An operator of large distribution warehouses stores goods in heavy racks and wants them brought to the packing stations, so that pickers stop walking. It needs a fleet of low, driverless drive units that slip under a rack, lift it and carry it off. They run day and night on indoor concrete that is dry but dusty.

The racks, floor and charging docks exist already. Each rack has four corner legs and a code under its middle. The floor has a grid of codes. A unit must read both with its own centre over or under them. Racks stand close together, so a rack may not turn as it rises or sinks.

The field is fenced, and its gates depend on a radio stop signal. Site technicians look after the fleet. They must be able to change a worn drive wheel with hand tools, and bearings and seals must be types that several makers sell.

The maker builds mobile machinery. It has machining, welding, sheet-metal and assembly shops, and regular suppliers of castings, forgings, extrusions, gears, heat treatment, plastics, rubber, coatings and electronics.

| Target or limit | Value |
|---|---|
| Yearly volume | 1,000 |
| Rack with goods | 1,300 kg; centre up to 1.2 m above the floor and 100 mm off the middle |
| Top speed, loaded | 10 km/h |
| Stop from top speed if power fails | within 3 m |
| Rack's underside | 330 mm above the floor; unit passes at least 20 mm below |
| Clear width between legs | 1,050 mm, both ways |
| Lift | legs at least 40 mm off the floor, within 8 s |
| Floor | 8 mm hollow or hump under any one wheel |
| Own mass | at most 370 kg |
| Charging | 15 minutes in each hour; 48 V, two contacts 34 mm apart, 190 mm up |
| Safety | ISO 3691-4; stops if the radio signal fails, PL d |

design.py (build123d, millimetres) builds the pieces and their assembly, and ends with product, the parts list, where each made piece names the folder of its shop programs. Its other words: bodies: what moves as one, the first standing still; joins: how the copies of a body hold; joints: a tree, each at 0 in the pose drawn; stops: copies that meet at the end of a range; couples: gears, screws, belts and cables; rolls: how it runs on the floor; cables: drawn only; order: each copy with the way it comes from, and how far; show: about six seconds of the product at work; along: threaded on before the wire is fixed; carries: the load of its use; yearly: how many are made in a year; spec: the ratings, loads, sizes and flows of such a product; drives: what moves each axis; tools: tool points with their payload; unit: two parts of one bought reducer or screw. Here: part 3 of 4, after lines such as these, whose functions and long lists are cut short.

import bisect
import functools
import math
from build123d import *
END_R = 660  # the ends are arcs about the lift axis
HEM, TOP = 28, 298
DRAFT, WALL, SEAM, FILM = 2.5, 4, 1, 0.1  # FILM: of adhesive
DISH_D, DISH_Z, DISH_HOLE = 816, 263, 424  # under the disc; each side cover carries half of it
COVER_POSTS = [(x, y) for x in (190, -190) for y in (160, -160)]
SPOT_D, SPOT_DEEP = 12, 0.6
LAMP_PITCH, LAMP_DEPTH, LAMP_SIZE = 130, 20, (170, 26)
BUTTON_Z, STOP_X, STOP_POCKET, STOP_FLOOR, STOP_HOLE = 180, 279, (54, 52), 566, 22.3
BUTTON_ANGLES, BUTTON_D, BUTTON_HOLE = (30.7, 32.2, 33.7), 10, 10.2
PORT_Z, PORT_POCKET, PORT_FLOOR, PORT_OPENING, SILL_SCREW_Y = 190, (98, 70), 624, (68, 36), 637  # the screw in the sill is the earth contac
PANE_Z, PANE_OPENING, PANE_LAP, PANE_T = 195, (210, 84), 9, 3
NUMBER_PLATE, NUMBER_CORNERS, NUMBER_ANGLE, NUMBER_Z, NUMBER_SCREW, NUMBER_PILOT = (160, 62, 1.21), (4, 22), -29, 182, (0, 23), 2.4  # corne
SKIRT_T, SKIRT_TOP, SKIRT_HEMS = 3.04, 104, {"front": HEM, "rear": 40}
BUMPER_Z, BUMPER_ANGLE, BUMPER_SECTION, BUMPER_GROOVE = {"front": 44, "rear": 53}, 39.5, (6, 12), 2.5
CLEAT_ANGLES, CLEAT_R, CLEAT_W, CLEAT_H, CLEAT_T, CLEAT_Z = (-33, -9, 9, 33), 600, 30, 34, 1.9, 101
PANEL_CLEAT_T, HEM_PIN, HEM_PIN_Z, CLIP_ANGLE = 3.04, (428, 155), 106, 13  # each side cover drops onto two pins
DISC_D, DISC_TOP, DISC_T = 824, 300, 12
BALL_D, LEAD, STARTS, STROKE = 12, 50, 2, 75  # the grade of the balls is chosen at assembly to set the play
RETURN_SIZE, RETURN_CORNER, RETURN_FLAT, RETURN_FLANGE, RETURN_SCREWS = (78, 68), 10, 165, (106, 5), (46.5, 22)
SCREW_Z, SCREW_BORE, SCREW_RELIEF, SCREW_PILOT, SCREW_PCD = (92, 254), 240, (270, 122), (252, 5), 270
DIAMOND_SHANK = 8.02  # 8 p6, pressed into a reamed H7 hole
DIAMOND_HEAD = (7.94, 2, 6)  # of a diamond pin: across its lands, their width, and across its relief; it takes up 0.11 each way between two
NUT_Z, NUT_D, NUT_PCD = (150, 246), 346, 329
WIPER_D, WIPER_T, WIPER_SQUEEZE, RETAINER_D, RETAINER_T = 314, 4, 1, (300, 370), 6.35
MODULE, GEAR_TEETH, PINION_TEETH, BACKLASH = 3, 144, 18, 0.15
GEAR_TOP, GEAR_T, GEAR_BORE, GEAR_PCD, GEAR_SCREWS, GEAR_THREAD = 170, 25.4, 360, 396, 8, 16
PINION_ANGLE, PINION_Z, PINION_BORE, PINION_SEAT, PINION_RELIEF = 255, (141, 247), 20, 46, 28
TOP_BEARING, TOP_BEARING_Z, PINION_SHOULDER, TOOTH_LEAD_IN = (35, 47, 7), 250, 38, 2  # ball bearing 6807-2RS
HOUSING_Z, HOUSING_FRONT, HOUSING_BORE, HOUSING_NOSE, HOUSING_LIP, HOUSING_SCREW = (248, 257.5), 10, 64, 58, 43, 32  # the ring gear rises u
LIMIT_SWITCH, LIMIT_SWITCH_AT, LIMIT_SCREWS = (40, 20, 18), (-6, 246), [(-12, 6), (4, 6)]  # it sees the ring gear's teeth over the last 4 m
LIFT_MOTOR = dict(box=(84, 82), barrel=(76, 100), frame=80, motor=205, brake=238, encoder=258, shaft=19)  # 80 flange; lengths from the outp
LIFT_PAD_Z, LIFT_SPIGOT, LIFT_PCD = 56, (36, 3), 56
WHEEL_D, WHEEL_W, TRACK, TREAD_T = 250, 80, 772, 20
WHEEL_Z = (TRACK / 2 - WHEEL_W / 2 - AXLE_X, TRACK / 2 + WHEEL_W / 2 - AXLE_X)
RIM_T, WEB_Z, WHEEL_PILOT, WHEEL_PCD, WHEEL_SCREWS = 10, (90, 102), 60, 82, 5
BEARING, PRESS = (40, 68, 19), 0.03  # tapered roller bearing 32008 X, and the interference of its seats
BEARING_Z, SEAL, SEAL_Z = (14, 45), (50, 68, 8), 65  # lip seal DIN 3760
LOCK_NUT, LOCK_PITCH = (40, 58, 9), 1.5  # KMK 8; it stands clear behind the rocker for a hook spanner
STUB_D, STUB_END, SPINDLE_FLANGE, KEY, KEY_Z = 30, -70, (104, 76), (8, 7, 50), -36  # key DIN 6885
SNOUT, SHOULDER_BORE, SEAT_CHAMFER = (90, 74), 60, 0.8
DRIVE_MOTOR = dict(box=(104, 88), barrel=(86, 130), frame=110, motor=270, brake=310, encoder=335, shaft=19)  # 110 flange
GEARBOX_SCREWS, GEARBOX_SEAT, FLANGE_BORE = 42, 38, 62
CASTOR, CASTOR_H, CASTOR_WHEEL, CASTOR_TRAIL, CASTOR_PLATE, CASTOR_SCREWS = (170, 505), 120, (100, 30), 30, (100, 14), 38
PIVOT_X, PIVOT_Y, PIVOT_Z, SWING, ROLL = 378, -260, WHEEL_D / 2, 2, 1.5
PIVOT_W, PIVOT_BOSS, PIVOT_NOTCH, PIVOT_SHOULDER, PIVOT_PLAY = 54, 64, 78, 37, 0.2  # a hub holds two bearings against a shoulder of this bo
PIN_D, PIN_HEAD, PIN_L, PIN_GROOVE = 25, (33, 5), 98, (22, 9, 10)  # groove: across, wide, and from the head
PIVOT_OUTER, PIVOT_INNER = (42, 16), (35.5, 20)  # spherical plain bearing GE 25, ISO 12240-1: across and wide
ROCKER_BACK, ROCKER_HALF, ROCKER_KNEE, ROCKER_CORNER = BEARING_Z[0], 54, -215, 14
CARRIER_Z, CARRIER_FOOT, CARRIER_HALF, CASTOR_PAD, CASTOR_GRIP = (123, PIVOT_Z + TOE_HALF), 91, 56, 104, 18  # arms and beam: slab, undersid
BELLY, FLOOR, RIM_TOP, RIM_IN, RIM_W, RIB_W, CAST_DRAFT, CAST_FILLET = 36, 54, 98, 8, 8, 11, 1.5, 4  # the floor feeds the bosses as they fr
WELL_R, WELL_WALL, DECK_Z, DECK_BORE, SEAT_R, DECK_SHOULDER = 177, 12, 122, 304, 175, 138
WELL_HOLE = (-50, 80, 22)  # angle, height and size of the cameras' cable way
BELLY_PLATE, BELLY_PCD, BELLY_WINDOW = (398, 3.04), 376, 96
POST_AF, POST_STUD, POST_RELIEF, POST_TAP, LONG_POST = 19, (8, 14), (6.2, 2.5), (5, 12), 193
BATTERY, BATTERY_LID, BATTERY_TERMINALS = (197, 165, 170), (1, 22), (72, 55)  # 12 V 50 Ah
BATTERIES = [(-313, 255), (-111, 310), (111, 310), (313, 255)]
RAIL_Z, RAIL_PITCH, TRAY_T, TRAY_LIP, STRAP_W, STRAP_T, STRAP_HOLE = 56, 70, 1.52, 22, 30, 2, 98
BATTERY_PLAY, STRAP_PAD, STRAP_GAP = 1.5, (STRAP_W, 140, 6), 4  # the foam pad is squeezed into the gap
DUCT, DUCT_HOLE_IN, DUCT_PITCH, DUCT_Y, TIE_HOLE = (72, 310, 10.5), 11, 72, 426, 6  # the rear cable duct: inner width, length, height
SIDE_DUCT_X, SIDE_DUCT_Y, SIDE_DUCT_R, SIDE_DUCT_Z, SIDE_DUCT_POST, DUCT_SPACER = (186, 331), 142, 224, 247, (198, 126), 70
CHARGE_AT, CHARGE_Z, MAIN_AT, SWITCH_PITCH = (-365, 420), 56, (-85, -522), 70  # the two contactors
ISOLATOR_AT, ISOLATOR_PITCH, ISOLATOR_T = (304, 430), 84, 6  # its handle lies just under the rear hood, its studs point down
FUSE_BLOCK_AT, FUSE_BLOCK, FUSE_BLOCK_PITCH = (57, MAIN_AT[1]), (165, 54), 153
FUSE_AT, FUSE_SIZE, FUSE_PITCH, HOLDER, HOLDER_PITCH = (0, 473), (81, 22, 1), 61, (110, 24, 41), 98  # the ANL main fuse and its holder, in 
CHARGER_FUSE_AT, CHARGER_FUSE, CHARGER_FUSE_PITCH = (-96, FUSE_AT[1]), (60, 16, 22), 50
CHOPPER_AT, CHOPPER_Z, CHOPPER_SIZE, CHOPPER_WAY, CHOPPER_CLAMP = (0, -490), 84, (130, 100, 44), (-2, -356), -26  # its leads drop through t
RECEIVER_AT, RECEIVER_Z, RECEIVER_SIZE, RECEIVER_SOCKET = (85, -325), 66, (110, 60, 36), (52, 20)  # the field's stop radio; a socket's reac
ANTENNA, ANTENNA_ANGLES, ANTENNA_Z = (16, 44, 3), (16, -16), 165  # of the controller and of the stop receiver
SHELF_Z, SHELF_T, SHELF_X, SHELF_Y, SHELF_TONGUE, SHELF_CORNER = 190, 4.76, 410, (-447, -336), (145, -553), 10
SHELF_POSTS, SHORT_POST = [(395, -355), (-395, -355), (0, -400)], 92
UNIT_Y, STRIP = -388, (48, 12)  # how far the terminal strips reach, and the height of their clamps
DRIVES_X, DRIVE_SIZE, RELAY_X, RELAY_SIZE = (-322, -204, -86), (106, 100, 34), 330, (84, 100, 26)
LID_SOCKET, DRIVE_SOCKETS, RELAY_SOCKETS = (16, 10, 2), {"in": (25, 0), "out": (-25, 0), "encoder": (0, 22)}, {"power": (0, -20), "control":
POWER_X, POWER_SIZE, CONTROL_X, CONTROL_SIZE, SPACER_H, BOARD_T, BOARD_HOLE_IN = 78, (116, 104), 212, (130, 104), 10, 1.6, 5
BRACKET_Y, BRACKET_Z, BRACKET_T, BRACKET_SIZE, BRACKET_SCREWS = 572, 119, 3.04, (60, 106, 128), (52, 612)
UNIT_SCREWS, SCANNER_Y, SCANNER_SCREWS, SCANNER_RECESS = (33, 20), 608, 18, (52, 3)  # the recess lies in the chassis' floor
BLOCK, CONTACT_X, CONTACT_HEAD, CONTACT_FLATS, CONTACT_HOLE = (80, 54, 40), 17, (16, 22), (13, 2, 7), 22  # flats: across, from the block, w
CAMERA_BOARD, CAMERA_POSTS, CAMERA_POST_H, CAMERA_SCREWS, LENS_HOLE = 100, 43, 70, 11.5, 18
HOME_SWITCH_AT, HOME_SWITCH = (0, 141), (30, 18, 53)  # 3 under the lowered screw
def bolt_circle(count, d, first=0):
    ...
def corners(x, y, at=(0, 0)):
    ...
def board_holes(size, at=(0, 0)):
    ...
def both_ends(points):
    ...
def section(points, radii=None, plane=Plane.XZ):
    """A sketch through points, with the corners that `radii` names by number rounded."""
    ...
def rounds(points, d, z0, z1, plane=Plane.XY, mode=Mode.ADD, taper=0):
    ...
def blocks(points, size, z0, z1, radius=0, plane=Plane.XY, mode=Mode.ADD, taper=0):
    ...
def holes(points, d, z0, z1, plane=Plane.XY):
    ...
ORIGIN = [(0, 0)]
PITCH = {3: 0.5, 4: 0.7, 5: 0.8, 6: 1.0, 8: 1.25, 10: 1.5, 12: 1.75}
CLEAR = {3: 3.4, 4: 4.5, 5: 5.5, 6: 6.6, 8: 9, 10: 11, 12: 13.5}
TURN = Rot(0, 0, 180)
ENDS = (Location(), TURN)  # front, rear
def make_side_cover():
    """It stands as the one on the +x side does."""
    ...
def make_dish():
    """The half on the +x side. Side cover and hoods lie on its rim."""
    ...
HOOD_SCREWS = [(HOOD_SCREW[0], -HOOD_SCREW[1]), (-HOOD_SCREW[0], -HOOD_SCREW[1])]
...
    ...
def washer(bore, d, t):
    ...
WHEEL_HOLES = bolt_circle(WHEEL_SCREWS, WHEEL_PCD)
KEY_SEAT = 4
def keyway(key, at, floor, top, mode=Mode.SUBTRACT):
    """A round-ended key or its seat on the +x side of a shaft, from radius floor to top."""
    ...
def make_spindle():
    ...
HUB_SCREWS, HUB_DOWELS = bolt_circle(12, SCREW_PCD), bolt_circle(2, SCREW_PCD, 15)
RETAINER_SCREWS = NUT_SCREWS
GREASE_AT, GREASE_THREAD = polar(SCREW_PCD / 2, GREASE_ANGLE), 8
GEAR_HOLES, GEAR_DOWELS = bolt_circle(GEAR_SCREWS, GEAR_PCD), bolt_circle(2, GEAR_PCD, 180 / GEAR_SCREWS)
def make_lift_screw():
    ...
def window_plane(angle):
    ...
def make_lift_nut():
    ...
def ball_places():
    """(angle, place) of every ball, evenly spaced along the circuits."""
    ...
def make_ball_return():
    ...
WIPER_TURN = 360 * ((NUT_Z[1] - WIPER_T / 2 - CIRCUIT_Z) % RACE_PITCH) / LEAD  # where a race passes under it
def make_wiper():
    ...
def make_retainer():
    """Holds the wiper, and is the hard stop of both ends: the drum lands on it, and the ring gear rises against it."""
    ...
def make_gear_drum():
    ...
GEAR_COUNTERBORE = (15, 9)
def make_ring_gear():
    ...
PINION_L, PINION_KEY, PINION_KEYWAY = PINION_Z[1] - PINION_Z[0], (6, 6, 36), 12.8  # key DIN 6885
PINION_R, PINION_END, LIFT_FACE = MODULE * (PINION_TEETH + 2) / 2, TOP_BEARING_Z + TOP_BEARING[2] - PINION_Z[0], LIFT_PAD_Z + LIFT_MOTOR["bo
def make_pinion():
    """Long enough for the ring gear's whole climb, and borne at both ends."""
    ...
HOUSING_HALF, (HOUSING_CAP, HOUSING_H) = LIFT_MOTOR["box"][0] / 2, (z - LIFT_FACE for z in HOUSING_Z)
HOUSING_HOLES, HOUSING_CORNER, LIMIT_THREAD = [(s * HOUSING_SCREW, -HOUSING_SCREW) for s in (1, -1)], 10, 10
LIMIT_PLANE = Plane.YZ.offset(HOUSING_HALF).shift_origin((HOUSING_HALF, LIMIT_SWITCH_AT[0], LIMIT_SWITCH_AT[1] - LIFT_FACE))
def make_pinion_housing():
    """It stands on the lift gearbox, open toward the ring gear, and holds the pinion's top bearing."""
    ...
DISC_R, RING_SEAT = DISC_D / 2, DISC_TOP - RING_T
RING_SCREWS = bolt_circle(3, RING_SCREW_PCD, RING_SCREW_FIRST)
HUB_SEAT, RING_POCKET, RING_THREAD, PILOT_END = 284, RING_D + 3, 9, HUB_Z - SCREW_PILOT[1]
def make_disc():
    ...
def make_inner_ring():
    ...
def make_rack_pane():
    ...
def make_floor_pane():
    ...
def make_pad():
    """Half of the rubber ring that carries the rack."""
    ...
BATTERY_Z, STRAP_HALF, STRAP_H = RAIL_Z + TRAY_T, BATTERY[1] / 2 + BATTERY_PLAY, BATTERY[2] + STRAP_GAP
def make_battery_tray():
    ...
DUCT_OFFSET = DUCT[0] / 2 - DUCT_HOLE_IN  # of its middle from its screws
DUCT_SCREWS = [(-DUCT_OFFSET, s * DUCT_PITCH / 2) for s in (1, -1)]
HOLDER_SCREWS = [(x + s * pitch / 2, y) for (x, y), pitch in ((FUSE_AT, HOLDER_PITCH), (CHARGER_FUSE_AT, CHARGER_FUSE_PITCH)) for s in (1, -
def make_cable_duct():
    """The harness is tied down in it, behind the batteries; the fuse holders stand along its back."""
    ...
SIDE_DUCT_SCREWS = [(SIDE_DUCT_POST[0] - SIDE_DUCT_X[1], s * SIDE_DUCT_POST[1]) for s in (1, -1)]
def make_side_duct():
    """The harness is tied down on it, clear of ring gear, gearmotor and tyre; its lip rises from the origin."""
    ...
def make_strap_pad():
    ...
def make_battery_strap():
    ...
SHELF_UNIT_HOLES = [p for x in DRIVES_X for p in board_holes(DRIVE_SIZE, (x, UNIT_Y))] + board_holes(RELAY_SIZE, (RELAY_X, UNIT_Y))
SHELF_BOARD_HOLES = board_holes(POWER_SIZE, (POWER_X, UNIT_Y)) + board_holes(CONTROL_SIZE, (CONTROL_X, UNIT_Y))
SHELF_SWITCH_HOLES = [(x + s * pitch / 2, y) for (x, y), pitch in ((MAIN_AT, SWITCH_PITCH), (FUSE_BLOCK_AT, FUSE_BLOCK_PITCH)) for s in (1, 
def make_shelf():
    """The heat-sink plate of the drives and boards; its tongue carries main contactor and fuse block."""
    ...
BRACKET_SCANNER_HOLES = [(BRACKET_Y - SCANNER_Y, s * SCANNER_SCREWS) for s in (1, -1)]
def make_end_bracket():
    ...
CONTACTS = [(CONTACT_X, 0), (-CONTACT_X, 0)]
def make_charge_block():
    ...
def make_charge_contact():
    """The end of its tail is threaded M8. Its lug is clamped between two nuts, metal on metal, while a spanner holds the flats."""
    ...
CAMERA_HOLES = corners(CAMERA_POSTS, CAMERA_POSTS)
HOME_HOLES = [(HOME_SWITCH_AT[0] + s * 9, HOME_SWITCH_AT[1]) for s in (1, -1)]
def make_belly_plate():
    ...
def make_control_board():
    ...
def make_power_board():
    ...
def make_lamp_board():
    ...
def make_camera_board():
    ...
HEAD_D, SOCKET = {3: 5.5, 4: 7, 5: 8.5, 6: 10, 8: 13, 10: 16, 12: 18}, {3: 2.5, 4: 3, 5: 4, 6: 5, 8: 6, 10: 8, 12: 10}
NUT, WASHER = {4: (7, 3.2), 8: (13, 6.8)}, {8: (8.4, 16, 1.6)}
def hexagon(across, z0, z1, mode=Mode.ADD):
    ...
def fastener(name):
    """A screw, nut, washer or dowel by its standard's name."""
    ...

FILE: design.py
def diamond_pin(length):
    """Its round shank is pressed in. Its head bears on two lands only, and is relieved along x, which points at the round dowel."""
    across, land, relief = (size / 2 for size in DIAMOND_HEAD)
    apex = math.sqrt(across**2 - land**2) * relief / (relief - land)
    with BuildPart() as pin:
        rounds(ORIGIN, 2 * across, DOWEL_DEEP, length)
        chamfer(pin.faces().sort_by(Axis.Z)[-1].edges(), SEAT_CHAMFER)
        extrude(section(both_ends([(relief, 0), (0, apex)]), plane=Plane.XY), length, mode=Mode.INTERSECT)
        rounds(ORIGIN, DIAMOND_SHANK, 0, DOWEL_DEEP)
        chamfer(pin.faces().sort_by(Axis.Z)[0].edges(), SEAT_CHAMFER)
    return pin.part


def thread(d, start, end, male=False, pitch=None):
    return {"male": male, "d": d, "pitch": pitch or PITCH[d], "from": list(start), "to": list(end)}


def threads(points, d, z0, z1):
    return [thread(d, (x, y, z0), (x, y, z1)) for x, y in points]


CORE_R = WHEEL_D / 2 - TREAD_T


def make_wheel_core():
    (z0, z1), (w0, w1), rim, bore = WHEEL_Z, WEB_Z, CORE_R - RIM_T, WHEEL_PILOT / 2
    with BuildPart() as core:
        revolve(section([(rim + 2, z0), (rim, w0), (bore + SEAT_CHAMFER, w0), (bore, w0 + SEAT_CHAMFER), (bore, w1), (rim, w1), (rim + 2, z1), (CORE_R, z1), (CORE_R, z0)], {1: 6, 5: 3}), Axis.Z)
        holes(WHEEL_HOLES, CLEAR[10], *WEB_Z)
    return core.part


def make_tread():
    z0, z1, r = *WHEEL_Z, WHEEL_D / 2
    return turned([(CORE_R, z0), (r - 0.8, z0 + 0.5), (r, (z0 + z1) / 2), (r - 0.8, z1 - 0.5), (CORE_R, z1)], {1: 4, 3: 4})


def make_top_bearing_outer():
    """With its balls and seals."""
    return washer(TOP_BEARING[0] + 3.6, TOP_BEARING[1], TOP_BEARING[2])


def make_top_bearing_inner():
    return washer(TOP_BEARING[0], TOP_BEARING[0] + 3.5, TOP_BEARING[2])


def make_pivot_outer():
    with BuildPart() as ring:
        Cylinder(PIVOT_OUTER[0] / 2, PIVOT_OUTER[1])
        Sphere(PIVOT_INNER[0] / 2 + 0.03, mode=Mode.SUBTRACT)
    return ring.part


def make_pivot_inner():
    with BuildPart() as ring:
        Sphere(PIVOT_INNER[0] / 2)
        Cylinder(PIVOT_OUTER[0] / 2, PIVOT_INNER[1], mode=Mode.INTERSECT)
        Hole(PIN_D / 2)
    return ring.part


def make_bearing_cup():
    return turned([(BEARING[1] / 2 - 5, 0), (BEARING[1] / 2, 0), (BEARING[1] / 2, 14.5), (BEARING[1] / 2 - 1.5, 14.5)])


def make_bearing_cone():
    """Inner ring with its rollers and cage."""
    return turned([(BEARING[0] / 2, 0.5), (BEARING[1] / 2 - 4.95, 0.5), (BEARING[1] / 2 - 1.57, 14.5), (27, 16), (27, BEARING[2]), (BEARING[0] / 2, BEARING[2])])


def make_seal():
    bore, r, width = SEAL[0] / 2, SEAL[1] / 2, SEAL[2]
    return turned([(r - 2, 0), (r, 0), (r, width), (bore + 1.5, width), (bore, 2.5), (bore, 1.5), (bore + 2.5, 1.5), (bore + 3, width - 2), (r - 2, width - 2)])


def make_lock_nut():
    with BuildPart() as nut:
        revolve(section([(LOCK_NUT[0] / 2, 0), (LOCK_NUT[1] / 2, 0), (LOCK_NUT[1] / 2, LOCK_NUT[2] - 2.5), (25, LOCK_NUT[2]), (LOCK_NUT[0] / 2, LOCK_NUT[2])]), Axis.Z)
        with PolarLocations(LOCK_NUT[1] / 2, 4):
            Box(5, 6, 2 * LOCK_NUT[2], mode=Mode.SUBTRACT)
    return nut.part


def parallel_key(key):
    with BuildPart() as part:
        keyway(key, 0, 0, key[1], Mode.ADD)
    return part.part


# A gearmotor's output turns about z, and its motor lies along -y, half the gearbox's depth below the mounting face.
def motor_plane(m):
    return Plane.XZ.shift_origin((0, 0, -m["box"][1] / 2))


def crown(m):
    """Radius, back and face of the bevel wheel inside a gearbox."""
    return m["box"][0] / 2 - 8, -m["box"][1] / 2 - 24, -m["box"][1] / 2 - 13


def gearbox(m, hub):
    (side, depth), (barrel, reach), plane = m["box"], m["barrel"], motor_plane(m)
    blocks(ORIGIN, (side, side), -depth, 0, 8)
    rounds(ORIGIN, barrel - 6, side / 2 - 1, side / 2 + 10, plane)
    rounds(ORIGIN, barrel, side / 2 + 10, reach - 12, plane)
    blocks(ORIGIN, (m["frame"], m["frame"]), reach - 12, reach, 12, plane)
    holes(ORIGIN, side - 12, -depth + 14, -16)
    holes(ORIGIN, barrel - 16, side / 2 + 14, reach - 14, plane)
    holes(ORIGIN, m["shaft"] + 0.1, 0, reach, plane)
    holes(ORIGIN, hub + 0.1, -depth + 6, 4)


# Motor, brake and encoder stand along z, and their sockets look along +y.
def socket_places(m):
    """The faces of the sockets of motor, brake and encoder."""
    return [(0, m["frame"] / 2 + 6, along) for along in (m["motor"] - 14, (m["motor"] + m["brake"]) / 2, (m["brake"] + m["encoder"]) / 2 - 2)]


def socket(place, d, foot):
    rounds([(0, place[2])], d, -place[1], -foot, Plane.XZ)


def motor(m):
    start, end, frame = m["barrel"][1], m["motor"], m["frame"]
    with BuildPart() as case:
        blocks(ORIGIN, (frame, frame), start, end, 12)
        blocks(corners(frame / 2, frame / 2), (0.36 * frame, 0.36 * frame), start + 12, end, 8, mode=Mode.SUBTRACT)
        for k in (-1, 0, 1):  # cooling grooves
            blocks([(k * frame / 6, s * frame / 2) for s in (1, -1)] + [(s * frame / 2, k * frame / 6) for s in (1, -1)], (6, 6), start + 20, end - 28, mode=Mode.SUBTRACT)
        holes(ORIGIN, 0.54 * frame + 1, start + 14, end - 14)
        holes(ORIGIN, m["shaft"] + 0.1, start, end)
        socket(socket_places(m)[0], 22, 0.4 * frame)
    return case.part


def brake(m):
    with BuildPart() as case:
        rounds(ORIGIN, 0.88 * m["frame"], m["motor"], m["brake"])
        holes(ORIGIN, 0.62 * m["frame"], m["motor"] + 6, m["motor"] + 14)
        holes(ORIGIN, m["shaft"] + 0.1, m["motor"], m["brake"])
        socket(socket_places(m)[1], 12, 0.4 * m["frame"])
    return case.part


def encoder(m):
    with BuildPart() as case:
        rounds(ORIGIN, 0.68 * m["frame"], m["brake"], m["encoder"])
        fillet(case.faces().sort_by(Axis.Z)[-1].edges(), 5)
        holes(ORIGIN, 0.5 * m["frame"], m["brake"], m["encoder"] - 6)
        socket(socket_places(m)[2], 12, 0.3 * m["frame"])
    return case.part


def rotor(m):
    """Bevel pinion, planet carrier, magnet drum, brake disc and code disc on one line, along z."""
    r, side, reach, tip = m["shaft"] / 2, m["box"][0] / 2, m["barrel"][1], crown(m)[0]
    steps = [(12, tip - 10, tip + 1), (m["barrel"][0] / 2 - 9, side + 16, reach - 16), (0.27 * m["frame"], reach + 16, m["motor"] - 16), (0.3 * m["frame"], m["motor"] + 7, m["motor"] + 13),
             (0.22 * m["frame"], m["brake"] + 6, m["brake"] + 8)]
    outline = [point for radius, a, b in steps for point in ((r, a), (radius, a), (radius, b), (r, b))]
    return turned([(0, tip - 10), *outline[1:-1], (0, m["brake"] + 8)])


DRIVE_HUB, LIFT_HUB = 45, 30


def make_drive_gearbox():
    """Its output flange covers the lock nut."""
    side = DRIVE_MOTOR["box"][0]
    with BuildPart() as case:
        gearbox(DRIVE_MOTOR, DRIVE_HUB)
        blocks(ORIGIN, (side, side), 0, ROCKER_BACK, 8)
        rounds(ORIGIN, BEARING[1] - 0.07, ROCKER_BACK, ROCKER_BACK + 3)
        chamfer(case.faces().sort_by(Axis.Z)[-1].edges(), SEAT_CHAMFER)
        holes(ORIGIN, FLANGE_BORE, 0, ROCKER_BACK + 3)
        holes(GEARBOX_HOLES, 8, ROCKER_BACK - 16, ROCKER_BACK)
    return case.part


def make_drive_output():
    """Hollow shaft with its bevel wheel."""
    (r, back, face), hub, end = crown(DRIVE_MOTOR), DRIVE_HUB / 2, 6.05 - DRIVE_MOTOR["box"][1]
    with BuildPart() as shaft:
        revolve(section([(STUB_D / 2, end), (hub, end), (hub, back), (r, back), (r, face), (r - 12, face), (hub, face - 4), (hub, 2.5), (STUB_D / 2, 2.5)]), Axis.Z)
        blocks([(STUB_D / 2, 0)], (2 * (KEY[1] - KEY_SEAT) + 0.6, KEY[0]), end, 3, mode=Mode.SUBTRACT)
    return shaft.part


LIFT_SHAFT_END = PINION_Z[0] + PINION_SEAT - 1 - LIFT_FACE
PINION_KEY_Z, PINION_KEY_FLOOR = 26, PINION_BORE / 2 - 3.5


def make_lift_gearbox():
    depth = LIFT_MOTOR["box"][1]
    with BuildPart() as case:
        rounds(ORIGIN, LIFT_SPIGOT[0] - 0.04, -depth - LIFT_SPIGOT[1], -depth)
        chamfer(case.faces().sort_by(Axis.Z)[0].edges(), SEAT_CHAMFER)
        gearbox(LIFT_MOTOR, LIFT_HUB)
        holes(corners(HOUSING_SCREW, HOUSING_SCREW), 8, -22, 0)
        holes(bolt_circle(4, LIFT_PCD, 45), 8, -depth, -depth + 13)
    return case.part


def make_lift_output():
    (r, back, face), hub, end, seat = crown(LIFT_MOTOR), LIFT_HUB / 2, 6.05 - LIFT_MOTOR["box"][1], PINION_Z[0] - LIFT_FACE
    with BuildPart() as shaft:
        revolve(section([(0, end), (hub, end), (hub, back), (r, back), (r, face), (r - 12, face), (hub, face - 4), (hub, seat), (PINION_BORE / 2 - 0.01, seat),
                         (PINION_BORE / 2 - 0.01, LIFT_SHAFT_END), (0, LIFT_SHAFT_END)]), Axis.Z)
        keyway(PINION_KEY, PINION_KEY_Z, PINION_KEY_FLOOR, PINION_BORE)
        holes(ORIGIN, 6, LIFT_SHAFT_END - 16, LIFT_SHAFT_END)
    return shaft.part


CASTOR_FOOT = CASTOR_H - CASTOR_PLATE[1]

def make_castor_plate():
    with BuildPart() as plate:
        blocks(ORIGIN, (CASTOR_PLATE[0], CASTOR_PLATE[0]), CASTOR_FOOT, CASTOR_H, 12)
        holes(ORIGIN, 50.1, CASTOR_FOOT, CASTOR_H)
        holes(ORIGIN, 64, CASTOR_FOOT + 6, CASTOR_H)
        holes(corners(CASTOR_SCREWS, CASTOR_SCREWS), 12, CASTOR_FOOT, CASTOR_H)
    return plate.part


def make_castor_fork():
    axle_at, top = (CASTOR_TRAIL, CASTOR_WHEEL[0] / 2), CASTOR_WHEEL[0] + 1.5
    with BuildPart() as fork:
        revolve(section([(0, top), (42, top), (42, CASTOR_FOOT - 0.03), (25, CASTOR_FOOT - 0.03), (25, CASTOR_FOOT + 6.05), (31, CASTOR_FOOT + 6.05), (31, CASTOR_H - 2), (0, CASTOR_H - 2)]), Axis.Z)
        extrude(section([(-34, top), (38, top), (axle_at[0] + 20, axle_at[1] - 20), (axle_at[0] - 14, axle_at[1] - 20)], {2: 16, 3: 16}, Plane.YZ), 12, both=True)
        holes([axle_at], 20.1, -12, 12, Plane.YZ)
    return fork.part


def make_castor_wheels():
    """Two wheels on one shaft."""
    r, inner, outer = CASTOR_WHEEL[0] / 2, 12.1, 14 + CASTOR_WHEEL[1]
    half = [(10, inner), (16, inner), (16, 14), (r, 14), (r, outer), (r - 12, outer), (r - 15, outer - 5), (14, outer - 5), (14, outer), (0, outer)]
    return turned([*half, *((x, -z) for x, z in half[::-1])], {3: 3, 4: 3, 15: 3, 16: 3})


EYE_SHANK = 17


def make_eye_bolt():
    """Its ring stands in the YZ plane."""
    with BuildPart() as bolt:
        rounds(ORIGIN, 10, -EYE_SHANK, 0)
        rounds(ORIGIN, 25, 0, 8, taper=20)
        with Locations(Plane.YZ.shift_origin((0, 0, 22.5))):
            Torus(17.5, 5, rotation=(0, 0, 90))
    return bolt.part


def make_grease_nipple():
    with BuildPart() as nipple:
        revolve(section([(0, -5.5), (3, -5.5), (3, 3), (2.2, 5.5), (3.25, 7.5), (2, 10), (0, 10)]), Axis.Z)
        hexagon(7, 0, 3)
    return nipple.part


TERMINALS = [(s * BATTERY_TERMINALS[0], BATTERY_TERMINALS[1]) for s in (1, -1)]  # plus, minus
TERMINAL_H = 6


def make_battery():
    with BuildPart() as case:
        blocks(ORIGIN, [side - 2 * BATTERY_LID[0] for side in BATTERY[:2]], 0, BATTERY[2] - BATTERY_LID[1], 6)
        blocks(ORIGIN, BATTERY[:2], BATTERY[2] - BATTERY_LID[1], BATTERY[2], 7)
        fillet(case.edges().group_by(Axis.Z)[0] + case.edges().group_by(Axis.Z)[-1], 3)
        rounds(TERMINALS, 16, BATTERY[2], BATTERY[2] + TERMINAL_H)
        holes(TERMINALS, 6, BATTERY[2] - 8, BATTERY[2] + TERMINAL_H)
    return case.part


FUSE_BOLTS, FUSE_BOLT_H, CHARGER_FUSE_TABS = [(s * FUSE_PITCH / 2, 0) for s in (-1, 1)], 15, [(12, 0), (-12, 0)]


def make_fuse():
    """A strip with a window in its middle, which is bolted down on two lugs."""
    with BuildPart() as fuse:
        blocks(ORIGIN, FUSE_SIZE[:2], 0, FUSE_SIZE[2], 4)
        blocks(ORIGIN, (32, FUSE_SIZE[1]), -2, 7, 2)
        holes(FUSE_BOLTS, CLEAR[8], 0, FUSE_SIZE[2])
    return fuse.part


def holder(size, pitch):
    """An insulating block on a foot with two holes."""
    blocks(ORIGIN, size[:2], 0, SWITCH_FOOT, 4)
    blocks(ORIGIN, (pitch - 12, size[1]), SWITCH_FOOT, size[2], 3)
    holes([(s * pitch / 2, 0) for s in (1, -1)], CLEAR[4], 0, SWITCH_FOOT)


def make_fuse_holder():
    with BuildPart() as base:
        holder(HOLDER, HOLDER_PITCH)
        rounds(FUSE_BOLTS, 8, HOLDER[2], HOLDER[2] + FUSE_BOLT_H)
    return base.part


def make_charger_fuse():
    """The blade fuse stands between the two tabs of its holder."""
    with BuildPart() as base:
        holder(CHARGER_FUSE, CHARGER_FUSE_PITCH)
        blocks(ORIGIN, (14, 5), CHARGER_FUSE[2], CHARGER_FUSE[2] + 8, 1)
        blocks(CHARGER_FUSE_TABS, (0.8, 6.3), CHARGER_FUSE[2], CHARGER_FUSE[2] + TERMINAL_H)
    return base.part


def make_battery_sensor():
    """A shunt that bolts onto a battery's terminal, with a thermistor in its palm."""
    with BuildPart() as sensor:
        blocks([(0, -16)], (20, 54), 0, 3, 4)
        blocks([(0, -31)], (34, 26), 3, 22, 3)
        holes(ORIGIN, CLEAR[6], 0, 3)
    return sensor.part


LUG = (3, 32, 5.5)  # thickness of the palm, length, and height of the barrel's middle


def cable_lug(size):
    """Its barrel points along -y."""
    with BuildPart() as lug:
        blocks([(0, -5)], (14, 24), 0, LUG[0], 4)
        rounds([(0, LUG[2])], 2 * LUG[2] - 0.5, 13, LUG[1], Plane.XZ)
        holes(ORIGIN, size + 0.4, 0, LUG[0])
    return lug.part


STUDS, STUD_H, SWITCH_D, SWITCH_H, SWITCH_FOOT = [(16, 0), (-16, 0)], 12, 54, 58, 5


def make_contactor():
    with BuildPart() as case:
        blocks(ORIGIN, (26, SWITCH_PITCH + 16), 0, SWITCH_FOOT, 8)
        rounds(ORIGIN, SWITCH_D, 0, SWITCH_H)
        holes([(0, s * SWITCH_PITCH / 2) for s in (1, -1)], CLEAR[5], 0, SWITCH_FOOT)
        rounds(STUDS, 10, SWITCH_H, SWITCH_H + STUD_H)
        blocks(ORIGIN, (3, 44), SWITCH_H, SWITCH_H + STUD_H + 2)
    return case.part


def make_isolator():
    """The flange parts the handle above from the studs below."""
    with BuildPart() as case:
        blocks(ORIGIN, (SWITCH_D + 6, ISOLATOR_PITCH + 16), 0, ISOLATOR_T, 10)
        holes([(0, s * ISOLATOR_PITCH / 2) for s in (1, -1)], CLEAR[5], 0, ISOLATOR_T)
        rounds(ORIGIN, SWITCH_D, -SWITCH_H, 0)
        rounds(STUDS, 10, -SWITCH_H - STUD_H, -SWITCH_H)
        rounds(ORIGIN, 14, ISOLATOR_T, ISOLATOR_T + 8)
        blocks(ORIGIN, (46, 10), ISOLATOR_T + 8, ISOLATOR_T + 22, 4)
    return case.part


FUSE_STUDS = {"live": (-57, STUDS[0][0]), "switched": (-57, STUDS[1][0]), "minus": (25, 0)}


def make_fuse_block():
    """The feeds go to the studs on top, and the fused ways leave at clamps in its back."""
    with BuildPart() as case:
        blocks(ORIGIN, FUSE_BLOCK, 0, SWITCH_FOOT, 4)
        blocks(ORIGIN, (FUSE_BLOCK_PITCH - 14, FUSE_BLOCK[1]), SWITCH_FOOT, SWITCH_H, 3)
        holes([(s * FUSE_BLOCK_PITCH / 2, 0) for s in (1, -1)], CLEAR[5], 0, SWITCH_FOOT)
        rounds(list(FUSE_STUDS.values()), 10, SWITCH_H, SWITCH_H + STUD_H)
    return case.part


def make_antenna():
    with BuildPart() as patch:
        blocks(ORIGIN, ANTENNA[:2], 0, ANTENNA[2], 2)
    return patch.part


def module(size, sockets=()):
    """A flanged electronic unit with a terminal strip at each end, and its signal sockets in the lid."""
    with BuildPart() as case:
        blocks(ORIGIN, size[:2], 0, 3, 3)
        blocks(ORIGIN, (size[0] - 22, size[1] - 28), 3, size[2], 3)
        blocks(ORIGIN, (size[0] - 26, 2 * STRIP[0]), 3, 20)
        holes(board_holes(size), CLEAR[4], 0, 3)
        for place in sockets:
            blocks([place], LID_SOCKET[:2], size[2], size[2] + LID_SOCKET[2], 1)
    return case.part


def make_servo_drive():
    return module(DRIVE_SIZE, DRIVE_SOCKETS.values())


def make_safety_relay():
    return module(RELAY_SIZE, RELAY_SOCKETS.values())


def make_brake_chopper():
    return module(CHOPPER_SIZE)


def make_stop_receiver():
    """The socket of its contacts looks along +x, and that of its antenna along -x."""
    (length, width, high), (reach, z) = RECEIVER_SIZE, RECEIVER_SOCKET
    with BuildPart() as case:
        blocks(ORIGIN, (length, width), 0, 3, 3)
        blocks(ORIGIN, (length - 22, width), 3, high, 3)
        for d, way in ((12, 1), (6, -1)):
            rounds([(0, z)], d, 0, way * reach, Plane.YZ)
        holes(board_holes(RECEIVER_SIZE), CLEAR[4], 0, 3)
    return case.part


SPACER_STUD = 8


def spacer(size, length, stud):
    with BuildPart() as part:
        hexagon(HEAD_D[size], 0, length)
        rounds(ORIGIN, size, -stud, 0)
        holes(ORIGIN, size, length - 1.5 * size - 2, length)
    return part.part


CAMERA = (30, 28, 16)  # side, depth, length of the lens


def make_camera():
    with BuildPart() as case:
        blocks(ORIGIN, (CAMERA[0], CAMERA[0]), -CAMERA[1], 0, 2)
        rounds(ORIGIN, LENS_HOLE - 2, 0, CAMERA[2])
        holes(ORIGIN, 11, CAMERA[2] - 2, CAMERA[2])
        holes(corners(CAMERA_SCREWS, CAMERA_SCREWS), 3, -6, 0)
    return case.part


def make_scanner():
    """It hangs from its base; the beam leaves 47 below."""
    with BuildPart() as case:
        blocks(ORIGIN, (50, 50), -34, 0, 5)
        revolve(section([(0, -34), (23, -34), (20, -60), (21, -60), (21, -65), (0, -65)]), Axis.Z)
        holes([(s * SCANNER_SCREWS, 0) for s in (1, -1)], 3, -7, 0)
    return case.part


def make_obstacle_sensor():
    with BuildPart() as case:
        blocks(ORIGIN, BLOCK[:2], 0, 44, 5)
        holes([(-20, 0), (0, 0), (20, 0)], 14, 42, 44)
        holes(corners(*UNIT_SCREWS), 4, 0, 12)
    return case.part


def make_home_switch():
    with BuildPart() as case:
        blocks(ORIGIN, HOME_SWITCH[:2], 0, HOME_SWITCH[2], 2)
        holes([(x, 0) for x, _ in HOME_HOLES], 4, 0, 9)
    return case.part


def make_limit_switch():
    with BuildPart() as case:
        blocks(ORIGIN, LIMIT_SWITCH[:2], 0, LIMIT_SWITCH[2], 1)
        holes(LIMIT_SCREWS, CLEAR[3], 0, LIMIT_SWITCH[2])
    return case.part


STOP_LENGTH, BUTTON_LENGTH, BUTTON_THREAD, BUTTON_NUT_T = 44, 22, 12, 3


def make_stop_button():
    return turned([(0, -STOP_LENGTH), (10, -STOP_LENGTH), (10, -16), (11, -16), (11, 0), (14, 0), (14, 4), (8, 4), (8, 10), (14.5, 10), (14.5, 19), (0, 21)], {10: 3})


def make_panel_nut():
    with BuildPart() as nut:
        add(washer(22, 30, 6))
        with PolarLocations(15, 4):
            Box(3, 4, 14, mode=Mode.SUBTRACT)
    return nut.part


def make_push_button():
    r = BUTTON_D / 2
    return turned([(0, -BUTTON_LENGTH), (r - 0.6, -BUTTON_LENGTH), (r - 0.6, -BUTTON_THREAD), (r, -BUTTON_THREAD), (r, 0), (7, 0), (7, 1.5), (5, 2.5), (0, 3)])


def make_button_nut():
    with BuildPart() as nut:
        hexagon(13, 0, BUTTON_NUT_T)
        holes(ORIGIN, BUTTON_D, 0, BUTTON_NUT_T)
    return nut.part


CLIP_REACH = 7


def make_cable_clip():
    """The cable lies along x and snaps in from +z."""
    with BuildPart() as clip:
        blocks(ORIGIN, (16, 16), 0, 1.5, 2)
        blocks([(0, CLIP_REACH / 2 + 2.5)], (8, CLIP_REACH + 3), -4, 4, 1, Plane.YZ)
        holes([(0, CLIP_REACH)], 4.8, -4, 4, Plane.YZ)
        blocks(ORIGIN, (8, 2.6), CLIP_REACH, 2 * CLIP_REACH, mode=Mode.SUBTRACT)
    return clip.part


def make_grommet():
    """A plain sleeve that lines a cable way; its flange lies on z = 0."""
    r = WELL_HOLE[2] / 2
    return turned([(r - 3, -15), (r, -15), (r, 0), (r + 2.5, 0), (r + 2.5, 2.5), (r - 3, 2.5)], {0: 1, 4: 1, 5: 1})


def make_bumper_strip():
    """Two ribs run along it."""
    (proud, high), gap = BUMPER_SECTION, BUMPER_GROOVE / 2
    half = [(END_R, high / 2), (END_R + proud, high / 2 - 0.5), (END_R + proud, gap + 0.5), (END_R + proud - BUMPER_GROOVE, gap)]
    with BuildPart() as strip:
        face = section([*half, *((r, -z) for r, z in half[::-1])], dict.fromkeys((1, 2, 5, 6), 1.5))
        revolve(face.rotate(Axis.Z, -90 - BUMPER_ANGLE), Axis.Z, 2 * BUMPER_ANGLE)
    return strip.part


def make_ball():
    with BuildPart() as ball:
        Sphere(BALL_D / 2)
    return ball.part


# ---------------------------------------------------------------- assembly
HANDS = (1, -1)  # the +x side, which is the robot's left, and the -x side
FLIP = Rot(180, 0, 0)
AXLES = [axle(hand) for hand in HANDS]
SPINDLES = [place * TURN for place in AXLES]  # keys upward
GEARMOTORS = [AXLES[0], AXLES[1] * TURN]  # both motors toward the front
PINION_TURN = (PINION_ANGLE - 180 - 180 / PINION_TEETH) % (360 / PINION_TEETH)  # a gap faces the ring gear's tooth
LIFT_GEARMOTOR, LIFT_OUTPUT = Pos(*PINION_AT, LIFT_FACE) * Rot(0, 0, 90), Pos(*PINION_AT, LIFT_FACE) * Rot(0, 0, PINION_TURN)
MOTORS = [place * motor_plane(m).location * Rot(0, 0, angle) for place, m, angle in ((GEARMOTORS[0], DRIVE_MOTOR, 90), (GEARMOTORS[1], DRIVE_MOTOR, -90), (LIFT_GEARMOTOR, LIFT_MOTOR, 0))]  # sockets upward
PIVOT_BEARINGS = [plane.offset(s * (PIVOT_W - PIVOT_OUTER[1]) / 2).location for plane in PIVOTS for s in (1, -1)]
HOUSING, QUARTER = Pos(*PINION_AT, LIFT_FACE), Rot(0, 0, 90)
BRACKETS = [end * Pos(0, -BRACKET_Y, BRACKET_Z) * Rot(0, 0, 90) for end in ENDS]
UNITS = [end * Plane.XZ.offset(BRACKET_Y + BRACKET_T).location * Pos(0, PORT_Z) for end in ENDS]
LENSES = {hand: [end * lens_plane(hand).location for end in ENDS] for hand in HANDS}
LAMPS = [place * Pos(0, 0, -LAMP_DEPTH - BOARD_T) for hand in HANDS for place in LENSES[hand]]
STOPS = [end * Plane.XZ.offset(STOP_FLOOR).location * Pos(STOP_X, BUTTON_Z) for end in ENDS]
BUTTONS = [end * on_skin(angle, BUTTON_Z).location for end in ENDS for angle in BUTTON_ANGLES]
CLIPS = [end * on_skin(s * CLIP_ANGLE, LENS_MID, WALL + 2 * FILM).location * FLIP for end in ENDS for s in (1, -1)]
REAR_DUCT, SIDE_DUCTS = Pos(0, DUCT_Y + DUCT_OFFSET, SHELF_Z) * QUARTER, [end * Pos(SIDE_DUCT_X[1], 0, SIDE_DUCT_Z) for end in ENDS]
SHELF_TOP = SHELF_Z + SHELF_T
BOARD_Z = SHELF_TOP + SPACER_H
SWITCHES = {"main": Pos(*MAIN_AT, SHELF_TOP) * QUARTER, "charge": Pos(*CHARGE_AT, CHARGE_Z), "isolator": Pos(*ISOLATOR_AT, ISOLATOR_Z) * QUARTER}
FUSE_PLACE, ANTENNAS = Pos(*FUSE_BLOCK_AT, SHELF_TOP), [on_skin(angle, ANTENNA_Z, WALL + 2 * FILM).location * Rot(0, 180, 0) for angle in ANTENNA_ANGLES]
HOLDER_PLACE, CHARGER_FUSE_PLACE = (Pos(*place, SHELF_Z + TRAY_T) for place in (FUSE_AT, CHARGER_FUSE_AT))
RECEIVER, NUMBER_PLATES = Pos(*RECEIVER_AT, RECEIVER_Z), [end * NUMBER_PLANE.offset(NUMBER_FACE).location for end in ENDS]
CONTACT_LUG_Z = WASHER[8][2] + NUT[8][1]  # behind the charge block
CAMERA_Z = (BELLY + CAMERA_POST_H, BELLY + 2 * CAMERA_POST_H + BOARD_T)
CAMERAS = [Pos(0, 0, CAMERA_Z[0] + BOARD_T) * FLIP, Pos(0, 0, CAMERA_Z[1])]  # floor, rack
TERMINAL_Z = BATTERY_Z + BATTERY[2] + TERMINAL_H
SENSOR_AT, *POLES = [(x + u, y + v) for x, y in BATTERIES for u, v in TERMINALS[::-1]]  # in series, from 0 V to 48 V
POLE_LUGS = [Pos(*pole, TERMINAL_Z) * Rot(0, 0, angle) for pole, angle in zip(POLES, (0, 0, 180, 180, 0, 0, 180))]
BALLS = ball_places()


def at(points, z=0, frames=(Location(),), turn=Location()):
    return [frame * Pos(x, y, z) * turn for frame in frames for x, y in points]


CONTACT_LUGS = at(CONTACTS, -CONTACT_LUG_Z, UNITS[1:], FLIP)
FUSE_LUGS = at(FUSE_BOLTS, HOLDER[2], [HOLDER_PLACE])


def copies(shape, places):
    return [shape.moved(place) for place in places]


FASTENERS = {  # standard, and places; all screws in metal go in with medium threadlocker
    "Castor screw": ("ISO4762 M12x30", at(castor_holes(CASTORS), CASTOR_H + CASTOR_GRIP)),
    "Arm screw": ("ISO4762 M12x50", at(TOE_HOLES, TOE_SEAT, GEARMOTORS)),
    "Arm dowel": ("ISO2338 8x20", at(TOE_DOWELS[:1], ROCKER_BACK + DOWEL_DEEP, GEARMOTORS, FLIP)),
    "Pin set screw": ("ISO4026 M8x12", at(SET_SCREWS, PIVOT_Z + PIN_GROOVE[0] / 2 + 12)),
    "Gearbox screw": ("ISO4762 M8x35", at(GEARBOX_HOLES, GEARBOX_SEAT, AXLES)),
    "Wheel screw": ("ISO4762 M10x25", at(WHEEL_HOLES, WEB_Z[1], SPINDLES)),
    "Hem pin": ("ISO2338 8x24", at(HEM_PINS, HEM_PIN_Z - DOWEL_DEEP)),
    "Lift gearbox screw": ("ISO4762 M8x25", at(LIFT_SCREWS, BELLY + SPOTFACE[8][1], turn=FLIP)),
    "Pinion screw": ("ISO4762 M6x16", at([PINION_AT], PINION_Z[0] + PINION_SEAT + 3)),
    "Housing screw": ("ISO4762 M8x130", at(HOUSING_HOLES, HOUSING_H - GEAR_COUNTERBORE[1], [HOUSING])),
    "Limit switch screw": ("ISO4762 M3x25", at(LIMIT_SCREWS, LIMIT_SWITCH[2], [HOUSING * LIMIT_PLANE.location])),
    "Return screw": ("ISO10642 M4x12", at(corners(*RETURN_SCREWS), RETURN_FLANGE[1], [window_plane(a).location for a in (0, 180)])),
    "Retainer screw": ("ISO10642 M8x20", at(RETAINER_SCREWS, NUT_Z[1] + RETAINER_T)),
    "Hub dowel": ("ISO2338 8x36", at(HUB_DOWELS[:1], SCREW_Z[1] - DOWEL_DEEP)),
    "Gear dowel": ("ISO2338 8x24", at(GEAR_DOWELS[:1], GEAR_TOP + DOWEL_DEEP, turn=FLIP)),
    "Gear screw": ("ISO4762 M8x30", at(GEAR_HOLES, GEAR_TOP - GEAR_T + GEAR_COUNTERBORE[1], turn=FLIP)),
    "Nut dowel": ("ISO2338 8x20", at(NUT_DOWELS[:1], NUT_Z[0] - DOWEL_DEEP)),
    "Nut screw": ("ISO4762 M10x40", at(NUT_SCREWS, DECK_Z + SPOTFACE[10][1], turn=FLIP)),
    "Camera screw": ("ISO4762 M3x6", at(corners(CAMERA_SCREWS, CAMERA_SCREWS)[::2], BOARD_T, CAMERAS)),
    "Camera board screw": ("ISO4762 M4x8", at(CAMERA_HOLES, CAMERA_Z[1] + BOARD_T)),
    "Home switch screw": ("ISO4762 M4x10", at(HOME_HOLES, BELLY - BELLY_PLATE[1], turn=FLIP)),
    "Belly screw": ("ISO4762 M5x12", at(BELLY_SCREWS, BELLY - BELLY_PLATE[1], turn=FLIP)),
    "Strap screw": ("ISO4762 M6x14", at(STRAP_SCREWS, BATTERY_Z + STRAP_T)),
    "Terminal screw": ("ISO4762 M6x14", at([SENSOR_AT, *POLES], TERMINAL_Z + LUG[0])),
    "Holder screw": ("ISO4762 M4x12", at(HOLDER_SCREWS, SHELF_Z + TRAY_T + SWITCH_FOOT)),
    "Holder nut": ("ISO4032 M4", at(HOLDER_SCREWS, SHELF_Z, turn=FLIP)),
    "Fuse washer": ("ISO7089 M8", at(ORIGIN, LUG[0] + FUSE_SIZE[2], FUSE_LUGS)),
    "Fuse nut": ("ISO4032 M8", at(ORIGIN, LUG[0] + FUSE_SIZE[2] + WASHER[8][2], FUSE_LUGS)),
    "Receiver screw": ("ISO4762 M4x12", at(RECEIVER_SCREWS, RECEIVER_Z + 3)),
    "Switch screw": ("ISO4762 M5x16", at(SWITCH_SCREWS, CHARGE_Z + SWITCH_FOOT) + at(ISOLATOR_POSTS, ISOLATOR_Z + ISOLATOR_T)),
    "Chopper screw": ("ISO4762 M4x12", at(CHOPPER_SCREWS, CHOPPER_Z + 3)),
    "Tongue screw": ("ISO4762 M5x10", at(SHELF_SWITCH_HOLES, SHELF_TOP + SWITCH_FOOT)),
    "Unit screw": ("ISO4762 M4x8", at(SHELF_UNIT_HOLES, SHELF_TOP + 3)),
    "Board screw": ("ISO4762 M3x6", at(SHELF_BOARD_HOLES, BOARD_Z + BOARD_T)),
    "Shelf screw": ("ISO4762 M5x12", at(SHELF_POSTS, SHELF_TOP)),
    "Scanner screw": ("ISO4762 M3x8", at(BRACKET_SCANNER_HOLES, BRACKET_T, BRACKETS[:1])),
    "Bracket unit screw": ("ISO4762 M4x12", at(corners(*UNIT_SCREWS), -BRACKET_T, UNITS, FLIP)),
    "Contact washer": ("ISO7089 M8", at(CONTACTS, 0, UNITS[1:], FLIP)),
    "Contact nut": ("ISO4032 M8", at(CONTACTS, -WASHER[8][2], UNITS[1:], FLIP) + at(ORIGIN, LUG[0], CONTACT_LUGS)),
    "Sill screw": ("ISO7380 M4x10", [TURN * SILL.location]),
    "Sill nut": ("ISO4032 M4", at(ORIGIN, -WALL, [TURN * SILL.location], FLIP)),
    "Bracket screw": ("ISO4762 M6x16", at(BRACKET_FEET, BRACKET_Z + BRACKET_T)),
    "Lamp screw": ("TAPPING 2.9x9.5", at(LAMP_SCREWS, 0, LAMPS, FLIP)),
    "Plate screw": ("TAPPING 2.9x9.5", at([NUMBER_SCREW], 0, NUMBER_PLATES)),
    "Panel screw": ("ISO4762 M5x12", at(PANEL_SCREWS, CLEAT_Z + PANEL_CLEAT_T)),
    "Wing screw": ("ISO4762 M5x12", at(WING_SCREWS, CLEAT_Z + CLEAT_T)),
    "Skirt screw": ("ISO10642 M4x12", [plane.location * Pos(0, 0, SKIRT_T) for plane, size in skirt_holes() if size]),
    "Cover screw": ("ISO7380 M5x12", at(COVER_POSTS, DISH_Z - SPOT_DEEP)),
    "Duct screw": ("ISO4762 M5x10", at(DUCT_SCREWS, TRAY_T, [REAR_DUCT]) + at(SIDE_DUCT_SCREWS, TRAY_T, SIDE_DUCTS)),
    "Hood screw": ("ISO7380 M5x12", at(both_ends(HOOD_SCREWS), TOP - SPOT_DEEP)),
    "Disc screw": ("ISO4762 M10x45", at(HUB_SCREWS, HUB_SEAT)),
    "Ring screw": ("ISO10642 M5x12", at(RING_SCREWS, DISC_TOP)),
}


def screws(name):
    return copies(fastener(FASTENERS[name][0]), FASTENERS[name][1])


def dowel_length(name):
    return int(FASTENERS[name][0].split("x")[1])


def diamond_pin_opposite(dowel):
    """It stands across the lift axis from that dowel, and is as long."""
    place, = FASTENERS[dowel][1]
    inward = Plane(place).to_local_coords(Vector())
    return TURN * place * Rot(0, 0, math.degrees(math.atan2(inward.Y, inward.X))) * diamond_pin(dowel_length(dowel))


if __name__ == "__main__":
    assembly = Compound(children=[
        make_chassis(),  # Chassis-1
        *copies(make_rocker(), GEARMOTORS),  # Rocker
        make_left_arm(),  # Left arm-1
        make_right_arm(),  # Right arm-1
        make_castor_beam(),  # Castor beam-1
        *copies(make_pivot_outer(), PIVOT_BEARINGS),  # Pivot bearing outer ring
        *copies(make_pivot_inner(), PIVOT_BEARINGS),  # Pivot bearing inner ring
        *copies(make_pivot_pin(), [plane.offset(PIN_L / 2).location for plane in PIVOTS]),  # Pivot pin
        *copies(make_stop_pad(), [place for points, top in STOP_RAILS for place in at(points, top)]),  # Stop pad
        *copies(make_eye_bolt(), at(CASTORS, EYE_SEAT[1])),  # Eye bolt
        *copies(make_castor_plate(), at(CASTORS)),  # Castor plate
        *copies(make_castor_fork(), at(CASTORS)),  # Castor fork
        *copies(make_castor_wheels(), at([(x, y + CASTOR_TRAIL) for x, y in CASTORS], CASTOR_WHEEL[0] / 2, turn=Rot(0, 90, 0))),  # Castor wheels
        *copies(make_bearing_cup(), at(ORIGIN, BEARING_Z[0] + BEARING[2], AXLES, FLIP) + at(ORIGIN, BEARING_Z[1], AXLES)),  # Bearing cup
        *copies(make_bearing_cone(), at(ORIGIN, BEARING_Z[0] + BEARING[2], AXLES, FLIP) + at(ORIGIN, BEARING_Z[1], AXLES)),  # Bearing cone
        *copies(make_seal(), at(ORIGIN, SEAL_Z, AXLES)),  # Lip seal
        *copies(make_spindle(), SPINDLES),  # Spindle
        *copies(make_lock_nut(), at(ORIGIN, BEARING_Z[0] - LOCK_NUT[2], AXLES)),  # Lock nut

        *copies(parallel_key(KEY), at([(STUB_D / 2 - KEY_SEAT, 0)], KEY_Z, SPINDLES)),  # Spindle key
        *copies(make_wheel_core(), SPINDLES),  # Wheel core
        *copies(make_tread(), SPINDLES),  # Tread
        *copies(make_drive_gearbox(), GEARMOTORS),  # Drive gearbox
        *copies(make_drive_output(), SPINDLES),  # Drive output
        *copies(motor(DRIVE_MOTOR), MOTORS[:2]),  # Drive motor
        *copies(rotor(DRIVE_MOTOR), MOTORS[:2]),  # Drive rotor
        *copies(brake(DRIVE_MOTOR), MOTORS[:2]),  # Drive brake
        *copies(encoder(DRIVE_MOTOR), MOTORS[:2]),  # Drive encoder
        LIFT_GEARMOTOR * make_lift_gearbox(),  # Lift gearbox-1
        LIFT_OUTPUT * make_lift_output(),  # Lift output-1
        MOTORS[2] * motor(LIFT_MOTOR),  # Lift motor-1
        MOTORS[2] * rotor(LIFT_MOTOR),  # Lift rotor-1
        MOTORS[2] * brake(LIFT_MOTOR),  # Lift brake-1
        MOTORS[2] * encoder(LIFT_MOTOR),  # Lift encoder-1
        LIFT_OUTPUT * Pos(PINION_KEY_FLOOR, 0, PINION_KEY_Z) * parallel_key(PINION_KEY),  # Pinion key-1
        LIFT_OUTPUT * Pos(0, 0, PINION_Z[0] - LIFT_FACE) * make_pinion(),  # Pinion-1
        Pos(*PINION_AT, PINION_Z[0] + PINION_SEAT) * washer(6.4, 25, 3),  # Pinion washer-1
        HOUSING * make_pinion_housing(),  # Pinion housing-1
        Pos(*PINION_AT, TOP_BEARING_Z) * make_top_bearing_outer(),  # Top bearing outer ring-1
        Pos(*PINION_AT, TOP_BEARING_Z) * make_top_bearing_inner(),  # Top bearing inner ring-1
        HOUSING * LIMIT_PLANE.location * make_limit_switch(),  # Limit switch-1
        make_lift_nut(),  # Lift nut-1
        *copies(make_ball_return(), [window_plane(angle).location for angle in (0, 180)]),  # Ball return
        *copies(make_ball(), [Pos(place) for _, place in BALLS]),  # Ball
        make_lift_screw(),  # Lift screw-1
        Pos(0, 0, NUT_Z[1] - WIPER_T) * Rot(0, 0, WIPER_TURN) * make_wiper(),  # Wiper-1
        Pos(0, 0, NUT_Z[1]) * make_retainer(),  # Retainer-1
        make_gear_drum(),  # Gear drum-1
        Pos(0, 0, GEAR_TOP - GEAR_T) * make_ring_gear(),  # Ring gear-1
        make_disc(),  # Disc-1
        Pos(*GREASE_AT, HUB_SEAT) * make_grease_nipple(),  # Grease nipple-1
        Pos(0, 0, PILOT_END - FILM - PANE_T) * make_rack_pane(),  # Rack pane-1
        Pos(0, 0, BELLY + FILM) * make_floor_pane(),  # Floor pane-1
        *copies(make_pad(), [Pos(0, 0, DISC_TOP) * Rot(0, 0, angle) for angle in (90, 270)]),  # Pad
        Pos(0, 0, RING_SEAT) * make_inner_ring(),  # Inner ring-1
        Pos(0, 0, BELLY - BELLY_PLATE[1]) * make_belly_plate(),  # Belly plate-1
        *copies(spacer(4, CAMERA_POST_H, 5), at(CAMERA_HOLES, BELLY) + at(CAMERA_HOLES, CAMERA_Z[0] + BOARD_T)),  # Camera spacer
        *copies(make_camera_board(), CAMERAS),  # Camera board
        *copies(make_camera(), CAMERAS),  # Camera
        Pos(*HOME_SWITCH_AT, BELLY) * make_home_switch(),  # Home switch-1
        *copies(make_battery_tray(), at(BATTERIES, RAIL_Z)),  # Battery tray
        *copies(make_battery(), at(BATTERIES, BATTERY_Z)),  # Battery
        *copies(make_battery_strap(), at(BATTERIES, BATTERY_Z)),  # Battery strap
        *copies(make_strap_pad(), at(BATTERIES, BATTERY_Z + STRAP_H - STRAP_PAD[2])),  # Strap pad
        *copies(cable_lug(6), POLE_LUGS),  # Cable lug
        Pos(*SENSOR_AT, TERMINAL_Z) * make_battery_sensor(),  # Battery sensor-1
        HOLDER_PLACE * make_fuse_holder(),  # Fuse holder-1
        *copies(cable_lug(8), FUSE_LUGS),  # Fuse lug
        HOLDER_PLACE * Pos(0, 0, HOLDER[2] + LUG[0]) * make_fuse(),  # Main fuse-1
        CHARGER_FUSE_PLACE * make_charger_fuse(),  # Charger fuse-1
        SWITCHES["isolator"] * make_isolator(),  # Isolator-1
        *copies(make_contactor(), [SWITCHES["main"], SWITCHES["charge"]]),  # Contactor
        FUSE_PLACE * make_fuse_block(),  # Fuse block-1
        Pos(*CHOPPER_AT, CHOPPER_Z) * make_brake_chopper(),  # Brake chopper-1
        RECEIVER * make_stop_receiver(),  # Stop receiver-1
        *copies(make_short_post(), at(SHELF_POSTS + DUCT_POSTS, SHELF_Z - SHORT_POST) + at(SIDE_DUCT_POSTS, SIDE_DUCT_Z - DUCT_SPACER - SHORT_POST)),  # Short post
        *copies(spacer(5, DUCT_SPACER, SPACER_STUD), at(SIDE_DUCT_POSTS, SIDE_DUCT_Z - DUCT_SPACER)),  # Duct spacer
        REAR_DUCT * make_cable_duct(),  # Cable duct-1
        *copies(make_side_duct(), SIDE_DUCTS),  # Side duct
        *copies(make_grommet(), [WELL_HOLE_PLANE.location * Pos(0, 0, -1), Pos(*CHOPPER_WAY, SHELF_TOP)]),  # Grommet
        Pos(0, 0, SHELF_Z) * make_shelf(),  # Shelf-1
        *copies(make_servo_drive(), at([(x, UNIT_Y) for x in DRIVES_X], SHELF_TOP)),  # Servo drive
        Pos(RELAY_X, UNIT_Y, SHELF_TOP) * make_safety_relay(),  # Safety relay-1
        *copies(spacer(3, SPACER_H, 4), at(SHELF_BOARD_HOLES, SHELF_TOP)),  # Board spacer
        Pos(POWER_X, UNIT_Y, BOARD_Z) * make_power_board(),  # Power board-1
        Pos(CONTROL_X, UNIT_Y, BOARD_Z) * make_control_board(),  # Control board-1
        *copies(make_end_bracket(), BRACKETS),  # End bracket
        Pos(0, -SCANNER_Y, BRACKET_Z) * make_scanner(),  # Laser scanner-1
        UNITS[0] * make_obstacle_sensor(),  # Obstacle sensor-1
        UNITS[1] * make_charge_block(),  # Charge block-1
        *copies(make_charge_contact(), at(CONTACTS, BLOCK[2], UNITS[1:])),  # Charge contact
        *copies(cable_lug(8), CONTACT_LUGS),  # Contact lug
        *copies(make_long_post(), at(COVER_POSTS + ISOLATOR_POSTS, DISH_Z - WALL - LONG_POST) + at(both_ends(HOOD_SCREWS), TOP - WALL - LONG_POST)),  # Long post
        make_front_panel(),  # Front panel-1
        TURN * make_rear_panel(),  # Rear panel-1
        on_skin(0, PANE_Z, WALL + FILM).location * make_sensor_pane(),  # Sensor pane-1
        *copies(make_panel_cleat(), [end * Rot(0, 0, angle - 90) * Pos(PANEL_CLEAT_OUT, 0, CLEAT_Z) for end in ENDS for angle in CLEAT_ANGLES]),  # Panel cleat
        *copies(make_right_lens(), LENSES[1]),  # Right lens
        *copies(make_left_lens(), LENSES[-1]),  # Left lens
        *copies(make_lamp_board(), LAMPS),  # Lamp board
        *copies(make_stop_button(), STOPS),  # Stop button
        *copies(make_panel_nut(), at(ORIGIN, -WALL, STOPS, FLIP)),  # Panel nut
        *copies(make_push_button(), BUTTONS),  # Push button
        *copies(make_button_nut(), at(ORIGIN, -WALL - 0.05, BUTTONS, FLIP)),  # Button nut
        *copies(make_cable_clip(), CLIPS),  # Cable clip
        *copies(make_antenna(), ANTENNAS),  # Antenna
        *copies(make_number_plate(), NUMBER_PLATES),  # Number plate
        make_front_skirt(),  # Front skirt-1
        TURN * make_rear_skirt(),  # Rear skirt-1
        *copies(make_wing_cleat(), [end * place for end in ENDS for place in WING_CLEAT_PLACES]),  # Wing cleat
        *copies(make_bumper_strip(), [end * Pos(0, 0, z) for end, z in zip(ENDS, BUMPER_Z.values())]),  # Bumper strip
        *copies(make_dish(), ENDS),  # Dish
        *copies(make_hem_cleat(), HEM_CLEATS),  # Hem cleat
        *copies(make_side_cover(), ENDS),  # Side cover
        *copies(make_hood(), ENDS),  # Hood
        *screws("Castor screw"),  # Castor screw
        *screws("Pin set screw"),  # Pin set screw
        *screws("Arm screw"),  # Arm screw
        *screws("Arm dowel"),  # Arm dowel
        *copies(diamond_pin(dowel_length("Arm dowel")), at(TOE_DOWELS[1:], ROCKER_BACK + DOWEL_DEEP, GEARMOTORS, FLIP * Rot(0, 0, 90))),  # Arm diamond pin
        *screws("Gearbox screw"),  # Gearbox screw
        *screws("Wheel screw"),  # Wheel screw
        *screws("Hem pin"),  # Hem pin
        *screws("Lift gearbox screw"),  # Lift gearbox screw
        *screws("Pinion screw"),  # Pinion screw
        *screws("Housing screw"),  # Housing screw
        *screws("Limit switch screw"),  # Limit switch screw
        *screws("Return screw"),  # Return screw
        *screws("Retainer screw"),  # Retainer screw
        *screws("Hub dowel"),  # Hub dowel
        diamond_pin_opposite("Hub dowel"),  # Hub diamond pin-1
        *screws("Gear dowel"),  # Gear dowel
        diamond_pin_opposite("Gear dowel"),  # Gear diamond pin-1
        *screws("Gear screw"),  # Gear screw
        *screws("Nut dowel"),  # Nut dowel
        diamond_pin_opposite("Nut dowel"),  # Nut diamond pin-1
        *screws("Nut screw"),  # Nut screw
        *screws("Camera screw"),  # Camera screw
        *screws("Camera board screw"),  # Camera board screw
        *screws("Home switch screw"),  # Home switch screw
        *screws("Belly screw"),  # Belly screw
        *screws("Strap screw"),  # Strap screw
        *screws("Terminal screw"),  # Terminal screw
        *screws("Holder screw"),  # Holder screw
        *screws("Holder nut"),  # Holder nut
        *screws("Fuse washer"),  # Fuse washer
        *screws("Fuse nut"),  # Fuse nut
        *screws("Receiver screw"),  # Receiver screw
        *screws("Switch screw"),  # Switch screw
        *screws("Chopper screw"),  # Chopper screw
        *screws("Tongue screw"),  # Tongue screw
        *screws("Unit screw"),  # Unit screw
        *screws("Board screw"),  # Board screw
